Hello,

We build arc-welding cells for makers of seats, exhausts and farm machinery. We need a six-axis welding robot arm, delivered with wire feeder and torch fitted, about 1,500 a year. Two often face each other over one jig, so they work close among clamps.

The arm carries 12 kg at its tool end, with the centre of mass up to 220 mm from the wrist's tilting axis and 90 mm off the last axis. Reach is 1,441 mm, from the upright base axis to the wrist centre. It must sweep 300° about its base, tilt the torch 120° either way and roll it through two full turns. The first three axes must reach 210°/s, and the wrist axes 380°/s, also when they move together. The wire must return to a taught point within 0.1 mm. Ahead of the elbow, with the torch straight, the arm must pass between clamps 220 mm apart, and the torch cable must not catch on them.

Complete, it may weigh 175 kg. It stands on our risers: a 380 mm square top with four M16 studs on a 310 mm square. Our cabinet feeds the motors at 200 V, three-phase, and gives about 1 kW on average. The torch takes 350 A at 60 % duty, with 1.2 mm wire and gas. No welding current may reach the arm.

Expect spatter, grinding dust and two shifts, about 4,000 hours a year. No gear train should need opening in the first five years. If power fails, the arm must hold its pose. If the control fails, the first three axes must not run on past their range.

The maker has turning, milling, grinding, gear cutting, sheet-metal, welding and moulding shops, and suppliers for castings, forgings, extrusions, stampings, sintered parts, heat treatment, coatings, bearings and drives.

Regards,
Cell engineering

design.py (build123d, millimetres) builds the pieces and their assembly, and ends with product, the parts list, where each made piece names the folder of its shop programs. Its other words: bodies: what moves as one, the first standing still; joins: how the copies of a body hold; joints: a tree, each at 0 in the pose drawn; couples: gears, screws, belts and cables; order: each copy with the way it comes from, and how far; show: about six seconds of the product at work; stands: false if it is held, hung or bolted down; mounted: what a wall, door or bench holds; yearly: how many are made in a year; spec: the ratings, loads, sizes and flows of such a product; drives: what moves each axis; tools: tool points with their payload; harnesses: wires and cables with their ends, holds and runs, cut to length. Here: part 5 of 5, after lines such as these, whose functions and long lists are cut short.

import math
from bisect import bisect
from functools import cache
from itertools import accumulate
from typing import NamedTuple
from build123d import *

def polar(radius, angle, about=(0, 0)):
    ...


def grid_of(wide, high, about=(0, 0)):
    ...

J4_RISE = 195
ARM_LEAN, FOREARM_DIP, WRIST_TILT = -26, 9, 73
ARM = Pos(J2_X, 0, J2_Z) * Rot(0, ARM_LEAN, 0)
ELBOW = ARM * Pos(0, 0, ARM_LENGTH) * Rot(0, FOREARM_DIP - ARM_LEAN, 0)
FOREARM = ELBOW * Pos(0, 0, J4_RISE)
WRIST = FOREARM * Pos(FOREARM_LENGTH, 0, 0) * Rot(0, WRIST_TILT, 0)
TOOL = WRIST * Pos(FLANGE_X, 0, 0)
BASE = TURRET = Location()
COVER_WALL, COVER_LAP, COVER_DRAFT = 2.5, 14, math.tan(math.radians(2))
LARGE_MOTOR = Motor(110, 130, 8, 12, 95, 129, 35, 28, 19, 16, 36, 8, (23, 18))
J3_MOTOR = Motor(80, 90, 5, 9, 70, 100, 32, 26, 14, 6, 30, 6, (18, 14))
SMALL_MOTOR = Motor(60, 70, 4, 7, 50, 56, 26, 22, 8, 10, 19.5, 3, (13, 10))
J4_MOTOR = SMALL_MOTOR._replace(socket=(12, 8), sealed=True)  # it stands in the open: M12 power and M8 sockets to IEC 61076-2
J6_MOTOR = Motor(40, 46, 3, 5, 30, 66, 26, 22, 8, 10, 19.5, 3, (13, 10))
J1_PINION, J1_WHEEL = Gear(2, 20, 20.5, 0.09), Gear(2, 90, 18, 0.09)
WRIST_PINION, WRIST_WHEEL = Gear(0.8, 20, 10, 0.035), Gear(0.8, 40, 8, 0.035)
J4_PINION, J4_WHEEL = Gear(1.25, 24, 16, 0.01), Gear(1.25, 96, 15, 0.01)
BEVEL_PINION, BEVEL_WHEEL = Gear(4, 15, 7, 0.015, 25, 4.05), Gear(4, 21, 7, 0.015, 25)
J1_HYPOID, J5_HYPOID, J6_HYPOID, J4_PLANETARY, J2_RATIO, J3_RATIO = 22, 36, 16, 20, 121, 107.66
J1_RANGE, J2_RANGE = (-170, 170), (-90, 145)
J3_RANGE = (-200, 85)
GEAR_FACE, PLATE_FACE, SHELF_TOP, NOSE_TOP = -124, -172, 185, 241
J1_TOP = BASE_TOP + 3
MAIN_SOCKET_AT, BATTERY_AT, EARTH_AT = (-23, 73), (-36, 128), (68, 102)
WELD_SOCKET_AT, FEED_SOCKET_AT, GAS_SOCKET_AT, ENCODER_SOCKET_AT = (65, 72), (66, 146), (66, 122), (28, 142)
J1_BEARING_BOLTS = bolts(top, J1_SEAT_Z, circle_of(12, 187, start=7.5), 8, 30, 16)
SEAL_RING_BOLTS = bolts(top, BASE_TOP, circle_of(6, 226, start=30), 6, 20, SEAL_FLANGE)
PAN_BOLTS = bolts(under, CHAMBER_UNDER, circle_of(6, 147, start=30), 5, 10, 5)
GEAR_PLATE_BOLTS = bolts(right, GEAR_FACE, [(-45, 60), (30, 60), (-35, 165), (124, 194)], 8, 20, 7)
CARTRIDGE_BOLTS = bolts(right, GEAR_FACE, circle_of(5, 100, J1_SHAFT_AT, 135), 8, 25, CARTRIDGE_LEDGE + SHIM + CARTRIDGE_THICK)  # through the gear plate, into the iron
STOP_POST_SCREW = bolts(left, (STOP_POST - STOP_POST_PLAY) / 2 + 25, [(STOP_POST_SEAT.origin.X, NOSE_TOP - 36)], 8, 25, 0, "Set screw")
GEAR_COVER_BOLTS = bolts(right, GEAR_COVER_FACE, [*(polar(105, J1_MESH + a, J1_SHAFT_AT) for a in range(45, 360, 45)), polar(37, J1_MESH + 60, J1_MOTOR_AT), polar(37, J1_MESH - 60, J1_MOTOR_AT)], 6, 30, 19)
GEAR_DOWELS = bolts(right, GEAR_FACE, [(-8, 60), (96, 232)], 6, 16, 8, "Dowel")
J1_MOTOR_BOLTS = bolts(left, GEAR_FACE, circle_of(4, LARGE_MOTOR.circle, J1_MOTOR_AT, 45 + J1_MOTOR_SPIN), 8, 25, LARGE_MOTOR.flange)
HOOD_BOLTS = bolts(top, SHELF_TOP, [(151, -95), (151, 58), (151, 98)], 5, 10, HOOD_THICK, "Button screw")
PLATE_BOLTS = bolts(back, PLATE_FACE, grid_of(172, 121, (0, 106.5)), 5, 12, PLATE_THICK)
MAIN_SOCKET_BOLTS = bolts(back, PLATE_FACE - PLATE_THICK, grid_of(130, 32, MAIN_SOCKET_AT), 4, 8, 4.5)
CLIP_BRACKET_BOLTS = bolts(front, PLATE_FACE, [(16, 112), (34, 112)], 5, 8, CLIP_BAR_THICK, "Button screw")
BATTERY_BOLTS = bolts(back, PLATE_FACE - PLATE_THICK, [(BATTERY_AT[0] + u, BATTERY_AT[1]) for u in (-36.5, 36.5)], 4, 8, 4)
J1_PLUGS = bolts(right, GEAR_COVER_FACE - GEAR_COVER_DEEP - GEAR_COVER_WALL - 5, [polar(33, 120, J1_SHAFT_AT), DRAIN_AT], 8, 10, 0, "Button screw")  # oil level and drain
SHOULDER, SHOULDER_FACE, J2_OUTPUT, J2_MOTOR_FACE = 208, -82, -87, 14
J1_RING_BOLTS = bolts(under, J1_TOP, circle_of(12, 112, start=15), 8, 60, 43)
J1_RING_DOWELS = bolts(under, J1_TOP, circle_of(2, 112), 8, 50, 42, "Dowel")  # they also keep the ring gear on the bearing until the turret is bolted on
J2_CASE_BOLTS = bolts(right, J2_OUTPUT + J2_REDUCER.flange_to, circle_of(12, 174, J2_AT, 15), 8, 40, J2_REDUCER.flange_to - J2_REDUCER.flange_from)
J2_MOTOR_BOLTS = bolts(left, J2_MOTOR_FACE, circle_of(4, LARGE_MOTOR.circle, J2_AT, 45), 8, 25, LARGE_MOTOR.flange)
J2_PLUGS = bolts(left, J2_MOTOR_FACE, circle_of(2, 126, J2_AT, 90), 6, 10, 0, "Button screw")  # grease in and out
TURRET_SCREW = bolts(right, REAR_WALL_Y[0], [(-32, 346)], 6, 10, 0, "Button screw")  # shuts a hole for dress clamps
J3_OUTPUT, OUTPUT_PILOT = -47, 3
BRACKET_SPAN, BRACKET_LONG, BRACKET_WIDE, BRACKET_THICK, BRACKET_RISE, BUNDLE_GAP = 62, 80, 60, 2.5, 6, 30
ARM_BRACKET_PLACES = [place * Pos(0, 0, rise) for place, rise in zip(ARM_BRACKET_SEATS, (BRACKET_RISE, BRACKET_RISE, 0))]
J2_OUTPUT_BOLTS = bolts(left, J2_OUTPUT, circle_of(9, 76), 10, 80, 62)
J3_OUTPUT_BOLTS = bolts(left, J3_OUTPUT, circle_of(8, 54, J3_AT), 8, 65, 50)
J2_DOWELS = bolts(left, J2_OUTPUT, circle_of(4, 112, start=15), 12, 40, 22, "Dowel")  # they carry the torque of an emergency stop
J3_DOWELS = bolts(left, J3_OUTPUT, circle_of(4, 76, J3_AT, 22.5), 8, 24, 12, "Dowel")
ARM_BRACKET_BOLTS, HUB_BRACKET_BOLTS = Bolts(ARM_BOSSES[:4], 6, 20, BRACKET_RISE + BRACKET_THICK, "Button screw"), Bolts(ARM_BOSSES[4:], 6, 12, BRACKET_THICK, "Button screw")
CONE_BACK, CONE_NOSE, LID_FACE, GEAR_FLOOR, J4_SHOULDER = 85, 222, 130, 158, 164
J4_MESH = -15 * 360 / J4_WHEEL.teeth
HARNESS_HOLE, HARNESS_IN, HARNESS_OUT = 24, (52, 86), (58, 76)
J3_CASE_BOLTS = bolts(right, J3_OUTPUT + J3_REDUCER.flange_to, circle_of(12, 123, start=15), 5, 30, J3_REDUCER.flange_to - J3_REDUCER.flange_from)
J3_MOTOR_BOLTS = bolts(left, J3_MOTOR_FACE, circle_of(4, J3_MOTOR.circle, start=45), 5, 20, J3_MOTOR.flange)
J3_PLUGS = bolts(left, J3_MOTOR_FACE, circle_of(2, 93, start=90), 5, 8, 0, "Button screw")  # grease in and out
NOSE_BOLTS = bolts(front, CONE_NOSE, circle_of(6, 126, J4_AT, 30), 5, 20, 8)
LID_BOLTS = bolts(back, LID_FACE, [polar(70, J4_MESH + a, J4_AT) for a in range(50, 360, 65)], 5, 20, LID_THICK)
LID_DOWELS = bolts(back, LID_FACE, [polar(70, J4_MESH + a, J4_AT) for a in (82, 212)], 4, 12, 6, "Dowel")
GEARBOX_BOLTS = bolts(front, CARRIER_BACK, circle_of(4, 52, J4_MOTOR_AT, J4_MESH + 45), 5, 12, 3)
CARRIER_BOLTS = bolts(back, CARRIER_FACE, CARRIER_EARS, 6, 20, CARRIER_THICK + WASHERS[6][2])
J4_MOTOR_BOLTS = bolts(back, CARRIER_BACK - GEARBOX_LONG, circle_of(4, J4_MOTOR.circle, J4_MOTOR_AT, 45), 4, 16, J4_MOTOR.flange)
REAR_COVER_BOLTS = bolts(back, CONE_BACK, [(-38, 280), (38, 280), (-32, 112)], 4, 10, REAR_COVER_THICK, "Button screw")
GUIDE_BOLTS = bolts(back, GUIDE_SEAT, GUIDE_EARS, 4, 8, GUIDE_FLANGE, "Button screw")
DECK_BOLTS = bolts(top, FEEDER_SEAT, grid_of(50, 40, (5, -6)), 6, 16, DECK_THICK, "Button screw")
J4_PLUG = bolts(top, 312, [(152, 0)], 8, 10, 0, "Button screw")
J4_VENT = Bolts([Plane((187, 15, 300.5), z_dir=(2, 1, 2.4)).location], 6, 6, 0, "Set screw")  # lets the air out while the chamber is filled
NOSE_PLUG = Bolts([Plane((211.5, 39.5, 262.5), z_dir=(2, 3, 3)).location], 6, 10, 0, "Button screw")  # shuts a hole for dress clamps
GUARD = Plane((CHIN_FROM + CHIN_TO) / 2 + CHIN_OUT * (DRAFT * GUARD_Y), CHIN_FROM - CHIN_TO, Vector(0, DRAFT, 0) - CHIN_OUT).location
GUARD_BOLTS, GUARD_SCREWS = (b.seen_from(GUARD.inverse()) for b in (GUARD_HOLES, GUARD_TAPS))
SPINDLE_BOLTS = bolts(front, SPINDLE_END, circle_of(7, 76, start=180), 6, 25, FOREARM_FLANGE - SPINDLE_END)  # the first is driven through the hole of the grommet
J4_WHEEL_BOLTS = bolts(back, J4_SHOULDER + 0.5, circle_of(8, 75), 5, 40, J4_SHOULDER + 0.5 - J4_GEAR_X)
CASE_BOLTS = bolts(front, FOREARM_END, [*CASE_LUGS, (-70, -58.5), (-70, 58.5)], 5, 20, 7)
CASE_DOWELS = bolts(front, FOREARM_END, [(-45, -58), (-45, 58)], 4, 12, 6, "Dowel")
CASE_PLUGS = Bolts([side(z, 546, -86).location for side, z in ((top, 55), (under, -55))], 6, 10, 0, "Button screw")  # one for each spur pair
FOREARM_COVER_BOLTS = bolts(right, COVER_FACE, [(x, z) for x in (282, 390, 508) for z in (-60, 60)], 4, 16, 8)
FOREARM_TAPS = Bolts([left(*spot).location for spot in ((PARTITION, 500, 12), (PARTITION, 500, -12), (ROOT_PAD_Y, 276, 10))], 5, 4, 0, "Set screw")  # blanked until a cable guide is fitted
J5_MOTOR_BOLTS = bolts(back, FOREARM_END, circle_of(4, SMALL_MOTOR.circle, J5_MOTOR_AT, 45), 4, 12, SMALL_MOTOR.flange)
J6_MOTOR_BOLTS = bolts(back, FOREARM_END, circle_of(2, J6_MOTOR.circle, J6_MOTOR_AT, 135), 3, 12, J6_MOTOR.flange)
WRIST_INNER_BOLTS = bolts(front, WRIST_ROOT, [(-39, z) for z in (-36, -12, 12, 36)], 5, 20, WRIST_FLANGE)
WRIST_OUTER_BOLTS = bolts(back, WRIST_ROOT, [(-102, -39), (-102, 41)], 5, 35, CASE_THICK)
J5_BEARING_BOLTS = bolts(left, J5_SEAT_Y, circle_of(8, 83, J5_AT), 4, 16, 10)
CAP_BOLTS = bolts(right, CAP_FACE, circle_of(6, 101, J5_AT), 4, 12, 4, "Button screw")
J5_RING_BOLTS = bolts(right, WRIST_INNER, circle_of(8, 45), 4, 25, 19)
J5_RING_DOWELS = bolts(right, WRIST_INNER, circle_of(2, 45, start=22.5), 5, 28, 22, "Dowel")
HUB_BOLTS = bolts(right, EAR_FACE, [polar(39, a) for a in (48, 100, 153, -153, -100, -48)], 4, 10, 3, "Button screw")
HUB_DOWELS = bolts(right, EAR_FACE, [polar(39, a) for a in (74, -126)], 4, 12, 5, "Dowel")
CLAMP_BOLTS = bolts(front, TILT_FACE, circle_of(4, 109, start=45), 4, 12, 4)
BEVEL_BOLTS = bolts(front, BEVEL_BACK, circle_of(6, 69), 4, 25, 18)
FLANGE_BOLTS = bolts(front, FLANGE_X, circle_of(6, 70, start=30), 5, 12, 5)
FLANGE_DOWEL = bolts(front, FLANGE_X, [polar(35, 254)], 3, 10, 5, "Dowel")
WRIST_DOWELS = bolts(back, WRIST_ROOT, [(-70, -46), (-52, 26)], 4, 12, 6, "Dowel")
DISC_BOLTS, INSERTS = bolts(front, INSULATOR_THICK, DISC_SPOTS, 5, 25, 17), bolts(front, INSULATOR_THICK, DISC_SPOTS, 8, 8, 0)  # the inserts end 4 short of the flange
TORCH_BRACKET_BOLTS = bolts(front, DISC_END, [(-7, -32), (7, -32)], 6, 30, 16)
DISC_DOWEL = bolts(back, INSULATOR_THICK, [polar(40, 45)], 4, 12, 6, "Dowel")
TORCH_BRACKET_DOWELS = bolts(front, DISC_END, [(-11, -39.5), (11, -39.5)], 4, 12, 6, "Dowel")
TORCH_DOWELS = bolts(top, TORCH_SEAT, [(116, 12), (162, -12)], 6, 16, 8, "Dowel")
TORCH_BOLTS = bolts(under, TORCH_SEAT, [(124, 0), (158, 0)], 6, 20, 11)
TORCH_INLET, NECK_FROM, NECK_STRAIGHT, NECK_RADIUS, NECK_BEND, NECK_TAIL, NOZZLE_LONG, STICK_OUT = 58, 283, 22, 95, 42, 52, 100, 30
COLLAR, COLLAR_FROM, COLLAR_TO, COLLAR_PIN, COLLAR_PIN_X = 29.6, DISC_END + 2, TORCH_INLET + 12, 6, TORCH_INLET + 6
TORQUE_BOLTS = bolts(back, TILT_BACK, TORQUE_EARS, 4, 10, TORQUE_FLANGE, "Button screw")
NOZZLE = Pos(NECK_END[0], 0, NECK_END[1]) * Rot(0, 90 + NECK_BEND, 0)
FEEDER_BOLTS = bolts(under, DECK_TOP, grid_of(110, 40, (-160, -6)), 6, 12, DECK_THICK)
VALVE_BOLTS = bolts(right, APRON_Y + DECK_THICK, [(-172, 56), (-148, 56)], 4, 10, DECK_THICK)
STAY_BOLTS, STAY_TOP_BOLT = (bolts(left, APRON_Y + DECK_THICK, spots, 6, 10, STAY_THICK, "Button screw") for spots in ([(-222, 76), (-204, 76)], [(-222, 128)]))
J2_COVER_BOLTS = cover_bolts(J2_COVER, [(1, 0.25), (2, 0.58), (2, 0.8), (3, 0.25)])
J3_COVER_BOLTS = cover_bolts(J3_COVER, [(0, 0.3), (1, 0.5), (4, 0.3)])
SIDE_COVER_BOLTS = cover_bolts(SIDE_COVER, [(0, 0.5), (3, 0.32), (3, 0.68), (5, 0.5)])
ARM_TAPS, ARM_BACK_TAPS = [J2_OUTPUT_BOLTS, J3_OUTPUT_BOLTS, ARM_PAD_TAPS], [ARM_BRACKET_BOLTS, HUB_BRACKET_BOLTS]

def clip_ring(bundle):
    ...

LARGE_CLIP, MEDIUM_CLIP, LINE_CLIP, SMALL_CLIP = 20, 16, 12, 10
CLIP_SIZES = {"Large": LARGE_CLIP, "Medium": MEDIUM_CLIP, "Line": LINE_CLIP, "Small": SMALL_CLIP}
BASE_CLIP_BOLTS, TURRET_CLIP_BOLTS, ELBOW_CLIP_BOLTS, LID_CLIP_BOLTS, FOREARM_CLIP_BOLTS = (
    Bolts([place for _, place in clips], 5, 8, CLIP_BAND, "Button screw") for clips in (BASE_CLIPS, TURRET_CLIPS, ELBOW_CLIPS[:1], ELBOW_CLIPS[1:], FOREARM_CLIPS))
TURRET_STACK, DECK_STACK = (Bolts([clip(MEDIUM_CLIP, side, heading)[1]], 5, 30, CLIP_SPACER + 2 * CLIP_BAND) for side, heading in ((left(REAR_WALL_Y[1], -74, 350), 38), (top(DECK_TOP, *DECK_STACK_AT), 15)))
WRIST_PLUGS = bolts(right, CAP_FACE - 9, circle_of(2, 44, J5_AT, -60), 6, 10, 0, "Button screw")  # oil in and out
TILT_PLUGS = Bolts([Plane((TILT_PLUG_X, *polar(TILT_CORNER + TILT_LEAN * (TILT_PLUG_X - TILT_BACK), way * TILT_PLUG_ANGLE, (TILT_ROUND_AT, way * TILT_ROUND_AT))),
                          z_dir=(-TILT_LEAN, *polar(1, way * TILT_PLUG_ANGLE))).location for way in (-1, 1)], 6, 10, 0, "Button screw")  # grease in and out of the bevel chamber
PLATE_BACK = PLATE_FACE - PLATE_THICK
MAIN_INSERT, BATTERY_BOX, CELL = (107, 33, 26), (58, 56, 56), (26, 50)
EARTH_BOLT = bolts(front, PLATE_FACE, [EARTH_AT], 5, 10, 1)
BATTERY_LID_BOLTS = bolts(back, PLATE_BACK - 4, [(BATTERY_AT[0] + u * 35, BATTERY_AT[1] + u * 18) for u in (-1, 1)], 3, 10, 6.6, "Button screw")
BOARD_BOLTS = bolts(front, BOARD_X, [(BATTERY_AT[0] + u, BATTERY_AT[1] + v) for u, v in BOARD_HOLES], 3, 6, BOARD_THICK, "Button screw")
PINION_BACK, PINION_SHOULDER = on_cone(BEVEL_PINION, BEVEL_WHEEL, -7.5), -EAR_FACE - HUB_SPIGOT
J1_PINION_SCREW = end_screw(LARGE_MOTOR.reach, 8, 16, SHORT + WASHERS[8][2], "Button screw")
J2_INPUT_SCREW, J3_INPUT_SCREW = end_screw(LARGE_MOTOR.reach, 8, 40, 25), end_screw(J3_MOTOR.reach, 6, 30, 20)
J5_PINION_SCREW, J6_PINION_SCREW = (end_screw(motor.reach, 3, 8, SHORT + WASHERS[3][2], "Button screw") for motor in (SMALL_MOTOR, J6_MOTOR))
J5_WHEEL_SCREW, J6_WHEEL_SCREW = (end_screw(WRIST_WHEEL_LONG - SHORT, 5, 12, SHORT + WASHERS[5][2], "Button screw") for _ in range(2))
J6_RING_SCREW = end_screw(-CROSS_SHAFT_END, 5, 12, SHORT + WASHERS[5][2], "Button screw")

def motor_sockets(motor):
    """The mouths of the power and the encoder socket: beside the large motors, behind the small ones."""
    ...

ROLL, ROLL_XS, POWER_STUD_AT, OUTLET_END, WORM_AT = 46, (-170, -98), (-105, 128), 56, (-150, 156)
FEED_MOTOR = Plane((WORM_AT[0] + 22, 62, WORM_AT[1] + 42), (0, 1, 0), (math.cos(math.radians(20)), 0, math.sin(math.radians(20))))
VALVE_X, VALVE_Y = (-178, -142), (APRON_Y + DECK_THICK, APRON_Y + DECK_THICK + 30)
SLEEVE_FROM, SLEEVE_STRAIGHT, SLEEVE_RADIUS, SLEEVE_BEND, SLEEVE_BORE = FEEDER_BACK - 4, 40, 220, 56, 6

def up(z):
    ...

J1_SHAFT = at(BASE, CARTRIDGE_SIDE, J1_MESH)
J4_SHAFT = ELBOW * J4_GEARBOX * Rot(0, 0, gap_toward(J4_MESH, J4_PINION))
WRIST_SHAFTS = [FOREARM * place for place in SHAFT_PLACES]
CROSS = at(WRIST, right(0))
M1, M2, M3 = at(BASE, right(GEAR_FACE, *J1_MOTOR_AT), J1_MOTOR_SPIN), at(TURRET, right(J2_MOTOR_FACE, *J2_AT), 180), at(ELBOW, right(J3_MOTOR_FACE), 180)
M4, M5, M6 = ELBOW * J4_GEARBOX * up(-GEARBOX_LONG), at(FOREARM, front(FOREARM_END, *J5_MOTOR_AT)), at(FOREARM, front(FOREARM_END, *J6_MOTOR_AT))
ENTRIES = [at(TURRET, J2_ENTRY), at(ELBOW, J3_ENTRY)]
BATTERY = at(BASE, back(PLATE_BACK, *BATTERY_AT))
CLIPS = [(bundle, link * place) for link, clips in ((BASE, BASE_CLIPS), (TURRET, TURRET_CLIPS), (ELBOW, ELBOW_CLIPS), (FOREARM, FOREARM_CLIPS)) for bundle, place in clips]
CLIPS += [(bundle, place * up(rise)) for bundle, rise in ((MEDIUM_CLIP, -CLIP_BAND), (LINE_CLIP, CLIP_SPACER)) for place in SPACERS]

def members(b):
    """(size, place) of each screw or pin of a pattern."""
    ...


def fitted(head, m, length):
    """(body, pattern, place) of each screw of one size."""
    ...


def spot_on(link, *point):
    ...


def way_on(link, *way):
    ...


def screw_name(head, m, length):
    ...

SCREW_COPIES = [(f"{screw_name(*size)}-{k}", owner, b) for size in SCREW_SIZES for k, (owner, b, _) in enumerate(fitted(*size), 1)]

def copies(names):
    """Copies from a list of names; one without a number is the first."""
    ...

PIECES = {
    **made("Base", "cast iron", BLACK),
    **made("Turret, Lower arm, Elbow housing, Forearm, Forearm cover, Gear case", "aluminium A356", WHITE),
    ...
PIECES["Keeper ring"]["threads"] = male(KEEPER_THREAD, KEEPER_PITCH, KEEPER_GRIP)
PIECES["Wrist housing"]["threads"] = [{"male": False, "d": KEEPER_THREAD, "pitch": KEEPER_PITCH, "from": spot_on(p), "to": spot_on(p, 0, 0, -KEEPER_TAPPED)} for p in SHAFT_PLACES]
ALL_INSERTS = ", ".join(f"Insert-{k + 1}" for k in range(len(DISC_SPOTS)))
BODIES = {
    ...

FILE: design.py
    "elbow": "Elbow housing, J3 reducer case, J3 case O-ring, J3 motor O-ring, J3 stator, J3 brake, J3 encoder, J3 cover, Side cover, Rear cover, Cable guard, J4 bearing outer-1, J4 bearing outer-2, Outer spacer, Nose ring, J4 seal, "
             "Gear lid, Tube seal-2, Gearbox case, J4 stator, J4 brake, J4 encoder, Small motor O-ring, Guide tube, J3 gasket, Cover grommet-2, Feeder bracket, Feeder plate, Feeder frame, Feeder rolls, Feeder gear head, "
             "Feeder motor, Feeder outlet, Stud cap, Conduit sleeve, Gas valve, Medium clip-2, Medium clip-4, Small clip, Pinion carrier, Carrier bearing, Washer M6-1, Washer M6-2, Elbow stop, Buffer-4, "
             "Clip spacer-2, Line clip-3, Feeder stay, Pad plug, Tie mount",
    "forearm": "Forearm, Forearm cover, Spindle, J4 wheel, J4 bearing inner-1, J4 bearing inner-2, Inner spacer, Gear case, Small stator, Small brake, Small encoder, J6 stator, J6 brake, J6 encoder, "
               "Small clip-2, Wrist housing, Keeper ring-1, Keeper ring-2, Wrist cap, J5 bearing outer, Shaft bearing outer-1, Shaft bearing outer-2, Shaft bearing outer-3, Shaft bearing outer-4, "
               "Needle bearing-1, Needle bearing-2, Shaft seal-1, Shaft seal-2, J5 seal, Grommet, Cable liner-2, Cover gasket, Case gasket, Small motor O-ring-2, J6 motor O-ring",
    "wrist": "Tilting body, Ear cap, J5 hub, J5 bearing inner, J5 hypoid ring, Hub bearing outer-1, Hub bearing outer-2, Hub bearing outer-3, Hub bearing outer-4, Hub seal, Sleeve seal, "
             "J6 bearing outer, Clamp plate, Flange seal, J5 ring shim, Torque tube, Inlet collar, Torch inlet",
    "flange": "Tool flange, Bevel ring, J6 bearing inner, Insulator, Torch disc, Torch bracket, Torch holder, Torch body, Shock sensor, Torch neck, Gas diffuser, Contact tip, Nozzle, "
              "Bevel shim, " + ALL_INSERTS,
    "J1 shaft": "J1 hypoid pinion, J1 inner spacer, Pinion bearing inner-1, Pinion bearing inner-2, J1 wheel, Key 8x7, Lock nut", "J1 rotor": "Large rotor, J1 pinion, Washer M8",
    "J2 rotor": "Large rotor-2, J2 input gear", "J3 rotor": "J3 rotor, J3 input gear",
    "J4 shaft": "Gearbox output, J4 pinion", "J4 rotor": "J4 rotor, Gearbox sun",
    "J5 shaft": "J5 hypoid pinion, Shaft bearing inner-1, Shaft bearing inner-2, Shim, Key 4x4, Wrist wheel, Washer M5", "J5 rotor": "Small rotor, Wrist pinion, Washer M3",
    "cross shaft": "Cross shaft, J6 hypoid ring, Hub bearing inner-1, Hub bearing inner-2, Hub bearing inner-3, Hub bearing inner-4, Shaft spacer, Cross shim-1, Cross shim-2, Key 5x5, Washer M5-3",
    "J6 shaft": "J6 hypoid pinion, Shaft bearing inner-3, Shaft bearing inner-4, Shim-2, Key 4x4-2, Wrist wheel-2, Washer M5-2", "J6 rotor": "J6 rotor, Wrist pinion-2, Washer M3-2"}

X, Y, Z, NX, NY, NZ = (1, 0, 0), (0, 1, 0), (0, 0, 1), (-1, 0, 0), (0, -1, 0), (0, 0, -1)


def hinge(name, on, moves, place, axis=Z, travel=None, pose=0):
    return {"name": name, "type": "hinge", "on": on, "moves": moves, "at": spot_on(place), "axis": way_on(place, *axis), **({"range": [a - pose for a in travel]} if travel else {})}


def geared(follows, drive, ratio, between, **more):
    return {"follows": follows, "drive": drive, "ratio": ratio, "between": copies(between), **more}


def put(names, link=None, way=Z, travel=0):
    return [{"put": [names] if names[0] == "@" else copies(names), **({"from": way_on(link, *way), "travel": travel} if travel else {})}]


def fasten(*patterns, out=0, then=None):
    """The steps that drive these screws, one for each way that they come from; out: how far they come along their axes; then: the further moves, out of a hollow."""
    steps = []
    for b in patterns:
        ways = {}
        for size in dict(members(b)):
            for k, (_, pattern, place) in enumerate(fitted(*size), 1):
                if pattern is b:
                    ways.setdefault(tuple(way_on(place, *Z)), []).append(f"{screw_name(*size)}-{k}")
        for way, names in ways.items():
            steps.append({"put": names, **({"path": [[v * out for v in way], *then]} if then else {"from": list(way), "travel": out or b.length + 4})})
    return steps


def group(name, *steps):
    return [{"group": name, "steps": [step for some in steps for step in some]}]


def motor_parts(name, k=1):
    return ", ".join(f"{name} {part}-{k}" for part in ("stator", "rotor", "brake", "encoder"))


def rings(name, k=1):
    return f"{name} bearing inner-{k}, {name} bearing outer-{k}"


def wrist_shaft(axis, k):
    return group(f"{axis} shaft", put(f"{axis} hypoid pinion"), put(f"Shim-{k}", FOREARM, NX, 50), put(rings("Shaft", 2 * k - 1), FOREARM, NX, 50), put(rings("Shaft", 2 * k), FOREARM, NX, 40),
                 put(f"Key 4x4-{k}", WRIST_SHAFTS[k - 1], X, 15))


def wrist_motor(axis, name, o_ring, k, screw):
    return group(f"{axis} motor", put(motor_parts(name)), put(o_ring, FOREARM, X, 30), put(f"Wrist pinion-{k}", FOREARM, X, 20), put(f"Washer M3-{k}", FOREARM, X, 10), fasten(screw))


ORDER = [
    put("Base"), put("Stop post", BASE, Z, 90), fasten(STOP_POST_SCREW), put("Buffer", BASE, Z, 20),
    group("J1 bearing", put("J1 hypoid ring"), put("J1 ring shim", BASE, Z, 20), put(rings("J1"), BASE, Z, 20), fasten(J1_RING_DOWELS, out=75)),
    put("@J1 bearing", BASE, Z, 120), fasten(J1_BEARING_BOLTS), put("Seal ring", BASE, Z, 60), fasten(SEAL_RING_BOLTS), put("J1 seal", BASE, Z, 50),
    group("turret", put("Turret"), put("Seal sleeve", BASE, NZ, 40), put("Cable tube", BASE, NZ, 20), *(put(name, BASE, NX, 120) for name in ("Large clip-2", "Medium clip-3", "Clip spacer", "Line clip-2")), fasten(TURRET_CLIP_BOLTS, TURRET_STACK, out=140),
          put("Stop button-1, Stop button-2", BASE, NY, 60), put("Buffer-2, Buffer-3", BASE, NY, 20), fasten(TURRET_SCREW, out=50)),
    put("@turret", BASE, Z, 180), fasten(J1_RING_BOLTS),
    group("pan", put("Gear pan"), put("Tube seal", BASE, NZ, 15)), put("@pan", BASE, NZ, 180), fasten(PAN_BOLTS), put("Cable liner", BASE, NZ, 300),
    group("J1 drive", put(motor_parts("Large")), put("Large motor O-ring", BASE, NY, 50), put("Gear plate", BASE, NY, 50), fasten(J1_MOTOR_BOLTS), put("J1 pinion", BASE, NY, 30), put("Washer M8", BASE, NY, 10), fasten(J1_PINION_SCREW)),
    fasten(GEAR_DOWELS), put("@J1 drive", BASE, NY, 240), fasten(GEAR_PLATE_BOLTS),
    group("J1 shaft", put("J1 hypoid pinion"), put(rings("Pinion"), BASE, NY, 90), put("J1 inner spacer", BASE, NY, 70), put("Pinion cartridge", BASE, NY, 90),
          put(rings("Pinion", 2), BASE, NY, 60), put("Key 8x7", J1_SHAFT, X, 30), put("Cartridge shim", BASE, Y, 100)),
    put("@J1 shaft", BASE, NY, 140), fasten(CARTRIDGE_BOLTS), put("J1 wheel", BASE, NY, 50), put("Lock nut", BASE, NY, 20),
    put("Gear cover", BASE, NY, 50), fasten(GEAR_COVER_BOLTS, J1_PLUGS),

    group("J2 reducer", put("J2 reducer case, J2 reducer output"), put("J2 case O-ring", BASE, Y, 30)), put("@J2 reducer", BASE, NY, 90), fasten(J2_CASE_BOLTS),
    group("arm", put("Lower arm"), fasten(J2_DOWELS, J3_DOWELS), put("Core plug", BASE, Y, 20)), put("@arm", BASE, NY, 90), fasten(J2_OUTPUT_BOLTS),
    group("J2 motor", put(motor_parts("Large", 2)), put("Large motor O-ring-2", BASE, NY, 50), put("J2 input gear", BASE, NY, 30), fasten(J2_INPUT_SCREW)), put("@J2 motor", BASE, Y, 90), fasten(J2_MOTOR_BOLTS, J2_PLUGS),
    put("J2 gasket", BASE, Y, 220), put("Eye bolt-1, Eye bolt-2", BASE, Z, 20),

    group("carrier", put("Pinion carrier"), put("Carrier bearing", ELBOW, NX, 60)),
    group("J4 drive", put("Gearbox case, Gearbox output, Gearbox sun"), put("J4 pinion", ELBOW, X, 30), put("@carrier", ELBOW, X, 60), fasten(GEARBOX_BOLTS, out=65),
          put("Gear lid", ELBOW, X, 50), put("Tube seal-2", ELBOW, NX, 80), put("Washer M6-1, Washer M6-2", ELBOW, NX, 10), fasten(CARRIER_BOLTS)),
    group("elbow", put("Elbow housing"), put("Elbow stop", BASE, NY, 45), put("Buffer-4", BASE, NY, 20),
          group("J3 reducer", put("J3 reducer case, J3 reducer output"), put("J3 case O-ring", BASE, Y, 30)), put("@J3 reducer", BASE, NY, 110), fasten(J3_CASE_BOLTS),
          group("spindle", put("Spindle"), put(rings("J4", 2), ELBOW, NX, 120), put("Inner spacer, Outer spacer", ELBOW, NX, 110), put(rings("J4"), ELBOW, NX, 80)), put("@spindle", ELBOW, X, 120),
          put("Nose ring", ELBOW, X, 30), fasten(NOSE_BOLTS), put("J4 seal", ELBOW, X, 25), put("J4 wheel", ELBOW, NX, 90), fasten(J4_WHEEL_BOLTS, LID_DOWELS),
          put("@J4 drive", ELBOW, NX, 90), fasten(LID_BOLTS, J4_PLUG, J4_VENT, NOSE_PLUG), put("Pad plug", BASE, Y, 30), put("Small clip", ELBOW, NX, 60), fasten(LID_CLIP_BOLTS)),
    put("@elbow", BASE, Y, 50), fasten(J3_OUTPUT_BOLTS),
    group("J3 motor", put(motor_parts("J3")), put("J3 motor O-ring", BASE, NY, 40), put("J3 input gear", BASE, NY, 30), fasten(J3_INPUT_SCREW)), put("@J3 motor", BASE, Y, 80), fasten(J3_MOTOR_BOLTS, J3_PLUGS),
    put("J3 gasket", BASE, Y, 200), put("Feeder bracket", ELBOW, NX, 30), fasten(DECK_BOLTS), group("J4 motor", put(motor_parts("J4")), put("Small motor O-ring", ELBOW, X, 30)), put("@J4 motor", ELBOW, NX, 30), fasten(J4_MOTOR_BOLTS),
    put("Cable liner-2", ELBOW, NX, 200), put("Forearm", ELBOW, X, 30), fasten(SPINDLE_BOLTS, out=45, then=[[0, 14.5, 0], [170 * v for v in way_on(ELBOW, *X)], [0, 120, 0]]), fasten(CASE_DOWELS, FOREARM_TAPS, out=30),

    group("hub", put("J5 hub"), fasten(J5_RING_DOWELS), put(rings("Hub", 2), WRIST, Y, 20), put(rings("Hub"), WRIST, Y, 15), put("Hub seal", WRIST, NY, 25), put("Shaft spacer", WRIST, NY, 40),
          put(rings("Hub", 3), WRIST, NY, 20), put(rings("Hub", 4), WRIST, NY, 15), put("Cross shim", WRIST, Y, 10), put("Cross shaft", WRIST, Y, 70), put("Cross shim-2", WRIST, NY, 25), put("Key 5x5", WRIST, NY, 20)),
    group("tilt", put("Tilting body"), put("Sleeve seal", WRIST, X, 60), fasten(HUB_DOWELS), put("@hub", WRIST, NY, 30), fasten(HUB_BOLTS),
          group("flange", put("Tool flange"), put(rings("J6"), WRIST, NX, 60), put("Bevel shim", WRIST, NX, 50), put("Bevel ring", WRIST, NX, 50), fasten(BEVEL_BOLTS, out=40)), put("@flange", WRIST, X, 60),
          put("Clamp plate", WRIST, X, 25), fasten(CLAMP_BOLTS, TILT_PLUGS), put("Flange seal", WRIST, X, 20)),

    wrist_shaft("J5", 1), wrist_shaft("J6", 2), wrist_motor("J5", "Small", "Small motor O-ring-2", 1, J5_PINION_SCREW), wrist_motor("J6", "J6", "J6 motor O-ring", 2, J6_PINION_SCREW),
    group("wrist", put("Wrist housing"), put("Needle bearing-1, Needle bearing-2", FOREARM, NX, 110), put("Shaft seal-1, Shaft seal-2", FOREARM, NX, 50),
          put(rings("J5"), FOREARM, Y, 50), fasten(J5_BEARING_BOLTS, out=50), put("J5 seal", FOREARM, Y, 30),
          put("@tilt", FOREARM, Y, 70), put("J5 ring shim", FOREARM, NY, 50), put("J5 hypoid ring", FOREARM, NY, 50), fasten(J5_RING_BOLTS),
          put("@J5 shaft", FOREARM, NX, 140), put("@J6 shaft", FOREARM, NX, 150), put("Keeper ring-1, Keeper ring-2", FOREARM, NX, 30), put("Wrist wheel-1, Wrist wheel-2", FOREARM, NX, 30),
          put("Washer M5-1, Washer M5-2", FOREARM, NX, 10), fasten(J5_WHEEL_SCREW, J6_WHEEL_SCREW), put("J6 hypoid ring", FOREARM, NY, 50), put("Washer M5-3", FOREARM, NY, 10), fasten(J6_RING_SCREW),
          put("Ear cap", WRIST, Y, 100), put("Wrist cap", FOREARM, NY, 15), fasten(CAP_BOLTS, WRIST_PLUGS, WRIST_DOWELS), put("Gear case", FOREARM, NX, 25), fasten(WRIST_OUTER_BOLTS, WRIST_INNER_BOLTS, CASE_PLUGS),
          put("@J6 motor", FOREARM, NX, 30), fasten(J6_MOTOR_BOLTS), put("@J5 motor", FOREARM, NX, 140), fasten(J5_MOTOR_BOLTS)),
    put("@wrist", FOREARM, X, 130), fasten(CASE_BOLTS, out=52, then=[[0, 120, 0]]),

    group("insulator", put("Insulator"), put(ALL_INSERTS, TOOL, X, 15)), fasten(FLANGE_DOWEL), put("@insulator", TOOL, X, 15), fasten(FLANGE_BOLTS),
    group("disc", put("Torch disc"), fasten(DISC_DOWEL, TORCH_BRACKET_DOWELS)), put("@disc", TOOL, X, 15), fasten(DISC_BOLTS),
    group("bracket", put("Torch bracket"), fasten(TORCH_DOWELS)), put("@bracket", TOOL, X, 15), fasten(TORCH_BRACKET_BOLTS, out=70),
    put("Torch holder, Torch body, Torch inlet, Inlet collar, Shock sensor, Torch neck, Gas diffuser, Contact tip, Nozzle", TOOL, Z, 60), fasten(TORCH_BOLTS),
    put("Torque tube", WRIST, NX, 200), fasten(TORQUE_BOLTS),
    put("Gas valve", ELBOW, Y, 20), fasten(VALVE_BOLTS),
    *(put(f"Standoff-{k}", ARM * place, Z, 15) for k, place in enumerate(ARM_BRACKET_BOLTS.places, 1)),
    *(put(f"Cable bracket-{k}", ARM * place, Z, 15) for k, place in enumerate(ARM_BRACKET_PLACES, 1)), fasten(*ARM_BACK_TAPS),
    put("Cable guard", ELBOW * GUARD, NZ, 15), fasten(GUARD_BOLTS, GUARD_SCREWS), put("Tie mount", ELBOW * GUARD, NY, 40),
    *(put(name, ELBOW, Z, 20) for name in ("Medium clip-4", "Clip spacer-2", "Line clip-3")), fasten(DECK_STACK), put("Medium clip-2, Small clip-2", BASE, NY, 160), fasten(ELBOW_CLIP_BOLTS, FOREARM_CLIP_BOLTS, out=160),
    put("Rear cover", ELBOW, (0, *polar(-1, J4_MESH)), 220), fasten(REAR_COVER_BOLTS), put("Guide tube", ELBOW, NX, 220), fasten(GUIDE_BOLTS),
    put("Feeder plate, Feeder frame, Feeder rolls, Feeder gear head, Feeder motor, Feeder outlet", ELBOW, Z, 100), fasten(FEEDER_BOLTS),
    put("Feeder stay", ELBOW, Y, 20), fasten(STAY_BOLTS, STAY_TOP_BOLT), put("Conduit sleeve", ELBOW, NX, 20),
    group("plate", put("Connector plate"), put("Main socket, Welding socket, Feeder socket, Gas socket, Encoder socket", BASE, NX, 40), put("Battery box", BASE, NX, 100), fasten(MAIN_SOCKET_BOLTS, BATTERY_BOLTS),
          put("Backup board", BASE, X, 10), put("Earth washer", BASE, X, 70), fasten(BOARD_BOLTS, EARTH_BOLT), put("Clip bracket", BASE, X, 80), fasten(CLIP_BRACKET_BOLTS),
          put("Large clip, Medium clip", BASE, NZ, 60), put("Line clip", BASE, Z, 60), fasten(BASE_CLIP_BOLTS)),
    # The harnesses are laid now, and are connected and clipped to the plate while it stands off the base on their service loops
    put("@plate", BASE, NX, 110), fasten(PLATE_BOLTS), put("Stud cap", ELBOW, NY, 30), put("Grommet", FOREARM, X, 20), put("Cell-1, Cell-2, Cell-3, Cell-4", BASE, NX, 80), put("Battery lid", BASE, NX, 30), fasten(BATTERY_LID_BOLTS),

    put("Motor hood", BASE, X, 70), fasten(HOOD_BOLTS), put("Side cover", BASE, Y, 40), fasten(SIDE_COVER_BOLTS),
    group("J2 cover", put("J2 cover"), put("Cover grommet", ENTRIES[0], Y, 50)), put("@J2 cover", BASE, Y, 220), fasten(J2_COVER_BOLTS),
    group("J3 cover", put("J3 cover"), put("Cover grommet-2", ENTRIES[1], Y, 50)), put("@J3 cover", BASE, Y, 200), fasten(J3_COVER_BOLTS),
    group("forearm cover", put("Forearm cover"), put("Cover gasket", FOREARM, Y, 10), put("Case gasket", FOREARM, X, 10)), put("@forearm cover", FOREARM, (-1, -8, 0), 50), fasten(FOREARM_COVER_BOLTS)]

# Lip seals, the ear cap and dowels are drawn without the oversize that they are sold with, and the stud cap without its pinch; plug and conduit sleeve also catch behind a bead
PRESSED = ["Cable tube, Turret", "Seal sleeve, Turret", "J1 seal, Seal ring", "Tube seal, Gear pan", "Tube seal-2, Gear lid", "J4 seal, Nose ring", "Sleeve seal, Tilting body", "Flange seal, Clamp plate",
           "J5 seal, Wrist housing", "Core plug, Lower arm", "Conduit sleeve, Feeder frame", "Grommet, Forearm", "J6 hypoid ring, Cross shaft", "J4 pinion, Gearbox output",
           "Needle bearing-1, Wrist housing", "Needle bearing-2, Wrist housing", "Carrier bearing, Pinion carrier", "Stop button-1, Turret", "Stop button-2, Turret",
           "Elbow stop, Elbow housing", "Buffer-1, Stop post", "Buffer-2, Stop button-1", "Buffer-3, Stop button-2", "Buffer-4, Elbow stop",
           "J4 wheel, Spindle", "Bevel ring, Tool flange", "Shaft seal-1, Wrist housing", "Shaft seal-2, Wrist housing", "Hub seal, J5 hub", "Cover grommet-1, J2 cover", "Cover grommet-2, J3 cover",
           "Pad plug, Elbow housing", "Ear cap, Tilting body", "Stud cap, Feeder outlet"]
SNAPPED = ["Cable liner-1, Cable tube", "Cable liner-2, Spindle"]
GLUED = ["J2 gasket, Turret", "J3 gasket, Elbow housing", "Cover gasket, Forearm cover", "Case gasket, Forearm cover", "Tie mount, Cable guard"]  # all are self-adhesive
DOWELLED = [(GEAR_DOWELS, "Base-1"), (LID_DOWELS, "Elbow housing-1"), (WRIST_DOWELS, "Wrist housing-1"), (FLANGE_DOWEL, "Tool flange-1"), (J1_RING_DOWELS, "J1 hypoid ring-1"),
            (J1_RING_DOWELS, "J1 bearing inner-1"), (J2_DOWELS, "Lower arm-1"), (J3_DOWELS, "Lower arm-1"), (CASE_DOWELS, "Forearm-1"), (J5_RING_DOWELS, "J5 hub-1"), (HUB_DOWELS, "Tilting body-1"),
            (DISC_DOWEL, "Torch disc-1"), (TORCH_BRACKET_DOWELS, "Torch disc-1"), (TORCH_DOWELS, "Torch bracket-1")]
SPUR_RATIO = -WRIST_WHEEL.teeth / WRIST_PINION.teeth

STRAIGHT_SEAM = [(-26, 33, -3, 12, -53, 10), (-13, 25, 6, 13, -58, 12), (2, 22, 11, 15, -64, 12), (17, 25, 10, 15, -71, 12)]
PIPE_SEAM = [(72, 35, -11, 16, -30, 9), (87, 46, -25, 0, -19, -2), (101, 32, -8, -14, -32, -18)]


def move(angles, seconds, **more):
    return {"move": {f"J{k}": angle for k, angle in enumerate(angles, 1)}, "seconds": seconds, **more}


def weld(seam):
    return [move(seam[0], 0.6), *(move(angles, 0.5, steady=True) for angles in seam[1:])]


# Supply rails. The cabinet and the welder stand apart, and hold the breakers and fuses of all but the cells:
#   three phases of 200 V from one amplifier to each motor, by the main socket: J1 and J2 9.6 A, J3 5.5 A, J4 and J5 2.5 A, J6 1.6 A, three times as much for seconds; J1 to J3 have its 40 A contacts
#   24 V from the brake outputs, 0.8 A at most each; the cabinet's two-channel stop circuit cuts the amplifiers and these, and the springs close the brakes
#   5 V, 0.15 A and a data pair for each encoder, by the encoder socket, their screen connected at both ends; 6 V from the four cells, by the fuse and diode of the backup board, keeps their counts
#   welding current, 350 A at 60% duty, by the welding socket to the feeder's current bar and on through the torch cable, insulated from the arm at both
#   24 V from the welder by the feeder socket: feed motor 3.5 A, gas valve 0.25 A, and the loop of the shock sensor; shielding gas by the gas socket and the valve
MOTOR_LINES = [("Large", 1, LARGE_MOTOR, M1, "AWG14", 9.6, "Mega-Fit 2x3"), ("Large", 2, LARGE_MOTOR, M2, "AWG14", 9.6, "Mega-Fit 2x3"), ("J3", 1, J3_MOTOR, M3, "AWG16", 5.5, "Mega-Fit 2x3"),
               ("J4", 1, J4_MOTOR, M4, "AWG22", 2.5, "M12 power 6"), ("Small", 1, SMALL_MOTOR, M5, "AWG22", 2.5, "Micro-Fit 2x3"), ("J6", 1, J6_MOTOR, M6, "AWG22", 1.6, "Micro-Fit 2x3")]  # only the J4 motor stands in the open, and has sealed round plugs
WELD_AMPS = round(350 * math.sqrt(0.6))


def end_on(copy, by, link, point, out, **more):
    return {"on": copy, "by": by, "at": spot_on(link, *point), "out": way_on(link, *out), **more}


def clipped(size, k):
    bundle = CLIP_SIZES[size]
    place = [place for held, place in CLIPS if held == bundle][k - 1]
    return {"by": f"{size} clip-{k}", "at": spot_on(place * clip_ring(bundle)), "along": way_on(place, *Y)}


def tied(way, high, first=1):
    """The ties of one bundle on the brackets of the lower arm. The welding lines pass the top one, so that J3 bends a longer piece of them."""
    return {f"arm{k}": {"tie": f"Cable bracket-{k}", "at": spot_on(ARM * place, 0, way * BUNDLE_GAP / 2, BRACKET_THICK + high), "along": way_on(ARM * place, *X)} for k, place in enumerate(ARM_BRACKET_PLACES, 1) if k >= first}


def loose(link, point, along):
    return {"at": spot_on(link, *point), "along": way_on(link, *along)}


def led(link, *points):
    return [spot_on(link, *point) for point in points]


def sleeved(*via, cover="sleeve"):
    return {"via": list(via), "cover": cover}


def motor_harness():
    x, (y, z) = PLATE_BACK + MAIN_INSERT[2], MAIN_SOCKET_AT
    contacts = [spot for k in range(3) for spot in grid_of(7, 14, (14.7 * (k - 2.5), 0))] + [(14.7 * (k + 0.5) + 4.4 * u, 6 * v - 9) for k in range(2) for u in (-1, 0, 1) for v in range(4)] + [(48, 0)]
    signals = [(2.8 * (u - 2.5), 2.8 * (v - 2)) for u in range(6) for v in range(5)]
    numbered = lambda x, y, z, spots: {str(k): [x, y + u, z + v] for k, (u, v) in enumerate(spots, 1)}
    ends = {"main": end_on("Main socket-1", "spring", BASE, (x, y, z), X, pins=numbered(x, y, z, contacts)),  # crimped contacts that latch in the inserts
            "signal": end_on("Encoder socket-1", "spring", BASE, (PLATE_BACK + 20, *ENCODER_SOCKET_AT), X, pins=numbered(PLATE_BACK + 20, *ENCODER_SOCKET_AT, signals)),
            "earth": end_on("Earth washer-1", "ring M5", BASE, (PLATE_FACE + EARTH_BOLT.grip, *EARTH_AT), (0, -1, -1), row=X), "backup": {"board": "Backup board-1", "ref": "J2"}}
    wires, cables = [["PE", f"main.{len(contacts)}", "earth.1", "AWG14 green-yellow"]], []
    for j, (name, k, motor, place, gauge, amps, plug) in enumerate(MOTOR_LINES, 1):
        power, encoder = (place * side.location for side in motor_sockets(motor))
        ends[f"m{j}"] = end_on(f"{name} {'brake' if motor.frame > SMALL_MOTOR.frame else 'encoder'}-{k}", plug, power, (), Z, row=way_on(power, *X), keyed="marked sleeves and the lengths of the branches")
        ends[f"e{j}"] = end_on(f"{name} encoder-{k}", "M8 8" if motor.sealed else "Nano-Fit 2x4", encoder, (), Z, row=way_on(encoder, *X), keyed="marked sleeves and the lengths of the branches")
        pins, thin = [*range(4 * j - 3, 4 * j + 1), 23 + 2 * j, 24 + 2 * j], "AWG16" if motor.frame > SMALL_MOTOR.frame else "AWG22" if motor.sealed else "AWG24"
        cores = [(f"U{j}", gauge, "red", amps), (f"V{j}", gauge, "white", amps), (f"W{j}", gauge, "black", amps), ("PE", gauge, "green-yellow", 0), (f"BK{j}+", thin, "brown", 0.8), (f"BK{j}-", thin, "blue", 0.8)]
        wires += [[net, f"main.{pins[n - 1]}", f"m{j}.{n}", f"{size} flex {colour}", load] for n, (net, size, colour, load) in enumerate(cores, 1)]
        wires += [["VBAT", f"backup.{2 * j - 1}", f"e{j}.5", "AWG26 flex orange", 0.001], ["GND", f"backup.{2 * j}", f"e{j}.6", "AWG26 flex grey", 0.001]]
        cables.append({"kind": "2x2x0.14 screened robot cable", "d": 4, "from": "signal", "to": f"e{j}",
                       "cores": [[f"{net}{j}", str(5 * j - 5 + n), str(pin), colour, load] for n, (net, pin, colour, load) in enumerate(
                           (("5V_", 1, "red", 0.15), ("0V_", 2, "black", 0.15), ("SD", 3, "white", 0.15), ("XSD", 4, "brown", 0.15), ("SCREEN", 7, "grey", 0)), 1)]})
    for end in ("m4", "e4"):
        ends[end]["exit"] = list(Y)
    for end in ("m1", "e1"):  # reached under the motor hood, and unplugged before the plate is drawn
        ends[end]["after"] = "@plate"
    holds = {**tied(-1, MEDIUM_CLIP / 2), "base": {**clipped("Large", 1), "after": "@plate"}, "turret": clipped("Large", 2), "elbow": clipped("Medium", 2), "spindle": clipped("Small", 1), "forearm": clipped("Small", 2),
             **{f"cover{k + 1}": {"by": f"Cover grommet-{k}", "at": spot_on(place, 0, 0, COVER_WALL / 2), "along": way_on(place, *Z), "after": f"@J{k + 1} cover"} for k, place in enumerate(ENTRIES, 1)},
             "y1": loose(BASE, (180, 76, 64), (0.5, -0.8, 0.3)), "y2": loose(TURRET, (4, 112, 502), Y), "y3": loose(ELBOW, (-58, 118, 40), Y), "y4": loose(ELBOW, (-45, 104, 112), NX), "bay": loose(ELBOW, (150, 56, 80), NX)}
    runs = [["main", 70, "base"], ["signal", 120, *led(BASE, (-128, 4, 125), (-118, -4, 96)), "base"], ["earth", 150, "base"], ["backup", 170, *led(BASE, (-55, -36, 135), (-70, -22, 108), (-104, -18, 98)), "base"],
            sleeved("base", 345, *led(BASE, (-20, -12, 40), (45, 30, 30), (75, 82, 56), (130, 88, 58)), "y1"), ["y1", 94, "m1"], ["y1", 90, "e1"],
            sleeved("base", 485, *led(BASE, (-40, -28, 70), (5, -40, 66), (22, -25, 95), (12, -10, 135), (9, -9, 170), (9, -9, 300), (-18, -16, 365)), "turret"),
            sleeved("turret", 185, *led(TURRET, (-100, -5, 445), (-75, 25, 484)), "cover2", 100, *led(TURRET, (4, 62, 494)), "y2"), ["y2", 65, "m2"], ["y2", 95, "e2"],
            sleeved("turret", 490, *led(TURRET, (-125, -40, 420), (-165, -90, 375), (-110, -150, 335), (-10, -170, 335)), "arm3", 258, "arm2", 348, "arm1",
                    522, *led(ELBOW, (-65, -175, -15), (30, -185, 5), (110, -115, 30)), "elbow", 215, *led(ELBOW, (222, -38, 84), (232, 15, 86), (195, *HARNESS_IN)), "bay"),
            sleeved("bay", 135, *led(ELBOW, (92, 56, 73), (52, 56, 84)), "cover3", 180, *led(ELBOW, (36, 75, 36), (15, 100, 46), (-40, 95, 44)), "y3"), ["y3", 50, "m3"], ["y3", 80, "e3"],
            sleeved("bay", 215, *led(ELBOW, (92, 60, 81), (20, 84, 96)), "y4"), ["y4", 80, "m4"], ["y4", 65, "e4"],
            sleeved("bay", 260, *led(ELBOW, (112, 82, 105), (106, 84, 170), (110, 52, 235)), "spindle",
                    425, *led(ELBOW, (105, -40, 245), (96, -50, 210), (125, -21, 196), (250, -21, 196), (315, -43, 195), (345, -44, 196)), "forearm"),
            *(["forearm", long, end] for long, end in ((65, "m5"), (55, "e5"), (60, "m6"), (50, "e6")))]
    return {"name": "Motors", "after": "Small clip-2", "ends": ends, "holds": holds, "runs": runs, "wires": wires, "cables": cables}


def welding_cores(start, end, colour):
    """Five fine-stranded cores side by side bear the twist that one thick one would not. They are crimped together in one sleeve or lug at each end; shrink sleeve covers the lug's barrel."""
    return [["WELD", f"{start}.1", f"{end}.1", f"16 mm2 flex PTFE {colour}", WELD_AMPS / 5]] * 5


def welding_harness():
    ends = {"weld": end_on("Welding socket-1", "screw", BASE, (PLATE_BACK + 20, *WELD_SOCKET_AT), X, amps=400, mm2=95),
            "bar": end_on("Feeder outlet-1", "ring M10", ELBOW, (POWER_STUD_AT[0], -27, POWER_STUD_AT[1]), Z, row=NY, amps=400, mm2=95)}
    holds = {**tied(1, MEDIUM_CLIP / 2, 2), "base": {**clipped("Medium", 1), "after": "@plate"}, "turret": clipped("Medium", 3), "elbow": clipped("Medium", 4)}
    run = sleeved("weld", 76, "base", 560, *led(BASE, (-45, 66, 62), (0, 78, 40), (22, 45, 32), (2, 14, 60), (-11, 0, 130), (-12, -2, 290), (-30, -14, 338)), "turret",
                  470, *led(TURRET, (-125, -35, 385), (-175, -80, 350), (-110, -130, 315), (-10, -140, 320)), "arm3", 258, "arm2", 750, *led(ARM, (-165, -115, 390), (-175, -118, 540), (-125, -100, 700)), "elbow",
                  290, *led(ELBOW, (30, -35, 145), (5, -45, 200), (-60, -38, 200)), "bar", cover="red sleeve")
    return {"name": "Welding lead", "after": "Conduit sleeve-1", "ends": ends, "holds": holds, "runs": [run], "wires": welding_cores("weld", "bar", "red")}


def feeder_harness():
    x, valve = PLATE_BACK + 20, sum(VALVE_Y) / 2
    ends = {"feed": end_on("Feeder socket-1", "solder", BASE, (x, *FEED_SOCKET_AT), X, pitch=2, row=Y), "gas": end_on("Gas socket-1", "fitting", BASE, (x, *GAS_SOCKET_AT), X),
            "motor": end_on("Feeder motor-1", "Mini-Fit 2x1", ELBOW * FEED_MOTOR.location, (-36, 0, 112), NX, row=way_on(ELBOW * FEED_MOTOR.location, *Z)),
            "sensor": end_on("Feeder outlet-1", "M8 3", ELBOW, (OUTLET_END - 12, 0, J4_RISE - 12), NZ),
            "valve": end_on("Gas valve-1", "fitting", ELBOW, (VALVE_X[1] - 9, valve + 6, 64), Z), "coil": end_on("Gas valve-1", "spade 4.8", ELBOW, (sum(VALVE_X) / 2, VALVE_Y[1] - 3, 18), Y, pitch=10, row=way_on(ELBOW, *X))}
    holds = {**tied(0, LINE_CLIP / 2 + 3.5, 2), "base": {**clipped("Line", 1), "after": "@plate"}, "turret": clipped("Line", 2), "elbow": clipped("Line", 3), "fork": loose(ELBOW, (-95, 108, 128), (-1, 0, -0.6))}
    runs = [["feed", 95, "base"], ["gas", 80, "base"],
            sleeved("base", 560, *led(BASE, (-40, 70, 100), (10, 88, 85), (40, 60, 60), (24, 24, 72), (6, 14, 135), (4, 14, 300), (-22, 4, 345)), "turret",
                    580, *led(TURRET, (-130, -18, 385), (-192, -80, 345), (-115, -145, 305), (-10, -154, 312)), "arm3", 258, "arm2", 760, *led(ARM, (-180, -118, 390), (-205, -112, 540), (-150, -92, 725)), "elbow"),
            ["elbow", 195, *led(ELBOW, (0, -28, 165), (-24, -25, 232)), "motor"], ["elbow", 105, "sensor"],
            ["elbow", 265, *led(ELBOW, (0, -18, 145), (-25, 10, 172), (-50, 90, 165)), "fork"], ["fork", 105, "valve"], ["fork", 165, *led(ELBOW, (-150, 130, 60)), "coil"]]
    pairs = [("0.75", 5, "motor", "FEED", 3.5), ("0.25", 3.6, "coil", "GAS", 0.25), ("0.25", 3.6, "sensor", "SHOCK", 0.01)]
    cables = [{"kind": f"2x{size} robot cable", "d": d, "from": "feed", "to": end, "cores": [[f"{net}+", str(2 * k + 1), "1", "brown", amps], [f"{net}-", str(2 * k + 2), "2", "blue", amps]]} for k, (size, d, end, net, amps) in enumerate(pairs)]
    return {"name": "Feeder lines", "after": "Conduit sleeve-1", "ends": ends, "holds": holds, "runs": runs, "cables": [*cables, {"kind": "black PU hose 6x4", "d": 6, "from": "gas", "to": "valve"}]}


def torch_harness():
    """The hose pack through guide tube, forearm and torque tube. It is gripped in the collar of the torch's swivel, which stands still while J6 turns."""
    # Each end is one screwed coupling for current, gas, wire and the sensor's pair
    ends = {"in": end_on("Feeder outlet-1", "screw", FOREARM, (OUTLET_END, 0, 0), X, amps=350, mm2=95),
            "out": end_on("Torch inlet-1", "screw", TOOL, (COLLAR_FROM, 0, 0), NX, drawn="Inlet collar-1", amps=350, mm2=95)}
    way = led(FOREARM, (150, 0, 0), (262, 0, 0), (420, 22, 30), (500, 36, 62), (575, 36, 76), (640, 16, 58), (690, 0, 8))
    return {"name": "Torch cable", "ends": ends, "holds": {}, "runs": [sleeved("in", 830, *way, "out")], "wires": welding_cores("in", "out", "black"),
            "cables": [{"kind": "black PU hose 6x4", "d": 6, "from": "in", "to": "out"}, {"kind": "PTFE hose 4x2, the liner of the welding wire", "d": 4, "from": "in", "to": "out"},
                       {"kind": "2x0.25 robot cable", "d": 3.6, "from": "in", "to": "out", "cores": [["SHOCK+", "2", "2", "brown", 0.01], ["SHOCK-", "3", "3", "blue", 0.01]]}]}


def hose(name, kind, d, start, long, way, end):
    return {"name": name, "ends": {"in": start, "out": end}, "holds": {}, "runs": [["in", long, *way, "out"]], "cables": [{"kind": kind, "d": d, "from": "in", "to": "out"}]}


SLEEVE_END = ELBOW * Pos(SLEEVE_FROM - SLEEVE_STRAIGHT, 0, J4_RISE - SLEEVE_RADIUS) * Rot(0, -SLEEVE_BEND, 0) * up(SLEEVE_RADIUS)
HOSES = [
    hose("Gas hose", "black PU hose 6x4", 6, end_on("Gas valve-1", "fitting", ELBOW, (VALVE_X[0] + 9, sum(VALVE_Y) / 2 + 6, 64), Z), 310,
         led(ELBOW, (-150, 100, 112), (-60, 105, 150), (-10, 70, 190)), end_on("Feeder outlet-1", "fitting", ELBOW, (0, 12, J4_RISE), Y)),
    # The conduit is pushed into its sleeve, and goes on to a balancer under the cell's roof
    hose("Wire conduit", "blue PE hose 12x6 for the welding wire", 12, end_on("Conduit sleeve-1", "mould", SLEEVE_END, (), NX), 242, [],
         {"by": "open", "body": "elbow", "at": spot_on(SLEEVE_END, -240, 0, 12), "out": way_on(SLEEVE_END, 1, 0, -0.15)})]


def battery_harness():
    ends = {"cells": end_on("Battery box-1", "lead", BATTERY, (BATTERY_BOX[0] / 2, 0, -44), X, pitch=3, row=Z), "board": {"board": "Backup board-1", "ref": "J1"}}
    return {"name": "Battery", "after": "Backup board-1", "ends": ends, "holds": {}, "runs": [["cells", 55, "board"]],
            "wires": [["CELLS", "cells.1", "board.1", "AWG24 red", 0.01], ["GND", "cells.2", "board.2", "AWG24 black", 0.01]]}


HARNESSES = [motor_harness(), welding_harness(), feeder_harness(), battery_harness(), torch_harness(), *HOSES]

product = {
    "name": "Six-axis hollow-wrist arc welding robot",
    "yearly": 1500,
    "pieces": PIECES,
    "bodies": {name: copies(parts) + [screw for screw, owner, _ in SCREW_COPIES if owner == name] for name, parts in BODIES.items()},
    "joins": [[*copies(pair), how] for how, pairs in (("press", PRESSED), ("snap", SNAPPED), ("glue", GLUED)) for pair in pairs]
             + [[dowel, host, "press"] for pattern, host in DOWELLED for dowel, _, b in SCREW_COPIES if b is pattern],

    "joints": [
        hinge("J1", "base", "turret", TURRET * up(J1_TOP), Z, J1_RANGE),
        hinge("J2", "turret", "lower arm", ARM * Pos(0, J2_OUTPUT, 0), Y, J2_RANGE, ARM_LEAN),
        hinge("J3", "lower arm", "elbow", ELBOW * Pos(0, J3_OUTPUT, 0), Y, J3_RANGE, FOREARM_DIP - ARM_LEAN),
        hinge("J4", "elbow", "forearm", FOREARM * Pos(CONE_NOSE, 0, 0), X, (-190, 190)),
        hinge("J5", "forearm", "wrist", WRIST, Y, (-180, 180), WRIST_TILT),  # the bare wrist's range; with this torch the controller keeps to 140 each way
        hinge("J6", "wrist", "flange", TOOL, X, (-450, 450)),  # with J5 beyond 130 either way, the controller keeps the torch bracket turned clear of the gear case
        *(hinge(name, on, name, place) for name, on, place in [
            ("J1 shaft", "base", J1_SHAFT), ("J1 rotor", "base", M1), ("J2 rotor", "turret", M2), ("J3 rotor", "elbow", M3), ("J4 shaft", "elbow", J4_SHAFT), ("J4 rotor", "elbow", M4),
            ("J5 shaft", "forearm", WRIST_SHAFTS[0] * Rot(180, 0, 0)), ("J5 rotor", "forearm", M5), ("cross shaft", "wrist", CROSS * up(PINION_SHOULDER)),
            ("J6 shaft", "forearm", WRIST_SHAFTS[1] * Rot(180, 0, 0)), ("J6 rotor", "forearm", M6)])],
    "couples": [  # a shim behind each hypoid pinion and ring sets the mesh; these bought pairs are drawn without teeth
        geared("J1 shaft", "J1", J1_HYPOID, "J1 hypoid pinion, J1 hypoid ring", unit=True), geared("J1 rotor", "J1 shaft", -J1_WHEEL.teeth / J1_PINION.teeth, "J1 pinion, J1 wheel"),
        geared("J2 rotor", "J2", -J2_RATIO, "J2 input gear, J2 reducer output", unit=True), geared("J3 rotor", "J3", J3_RATIO, "J3 input gear, J3 reducer output", unit=True),
        geared("J4 shaft", "J4", -J4_WHEEL.teeth / J4_PINION.teeth, "J4 pinion, J4 wheel"), geared("J4 rotor", "J4 shaft", J4_PLANETARY, "Gearbox sun, Gearbox output", unit=True),
        geared("J5 shaft", "J5", J5_HYPOID, "J5 hypoid pinion, J5 hypoid ring", unit=True), geared("J5 rotor", "J5 shaft", SPUR_RATIO, "Wrist pinion, Wrist wheel"),
        geared("cross shaft", "J6", -BEVEL_WHEEL.teeth / BEVEL_PINION.teeth, "Cross shaft, Bevel ring"),
        # The J6 shaft also turns with J5, on whose axis the cross shaft lies
        geared("J6 shaft", "cross shaft", J6_HYPOID, "J6 hypoid pinion, J6 hypoid ring", unit=True), geared("J6 rotor", "J6 shaft", SPUR_RATIO, "Wrist pinion-2, Wrist wheel-2")],
    "drives": [{"joint": joint, "by": [f"{motor} stator-{k}", f"{motor} rotor-{k}"], "rated": rated, "peak": peak, "speed": speed, "brake": True, **({"with": "J5"} if joint == "J6" else {})}
               for joint, motor, k, rated, peak, speed in [
        ("J1", "Large", 1, 440, 1300, 260), ("J2", "Large", 2, 655, 1850, 240), ("J3", "J3", 1, 245, 610, 260), ("J4", "J4", 1, 46, 138, 430), ("J5", "Small", 1, 32, 96, 450), ("J6", "J6", 1, 15, 45, 720)]],
    "tools": [{"on": "Tool flange-1", "at": spot_on(TOOL), "payload_kg": 12}],
    "harnesses": HARNESSES,
    "order": [step for steps in ORDER for step in steps],
    "show": [move((-70, 15, -15, 0, -40, 90), 1), *weld(STRAIGHT_SEAM), move((50, 15, -10, 45, -40, -60), 0.6), *weld(PIPE_SEAM), move((0,) * 6, 1.1)],
    "stands": False,
    "mounted": ["Base-1"],
    "spec": {"grams": 154000,  # 145 kg of arm, and an estimated 9 kg of feeder and torch
             "volts": 200, "watts": 1000, "loads": [{"on": "Tool flange-1", "newtons": 120, "way": list(NZ), "at": spot_on(TOOL)}],
             "flows": [{"of": "shielding gas", "bar": 0.3, "in": spot_on(TOOL, TORCH_INLET + 3, 0, 0), "out": spot_on(TOOL * NOZZLE, 6, 0, NOZZLE_LONG - 5), "bore": 2}]},
}
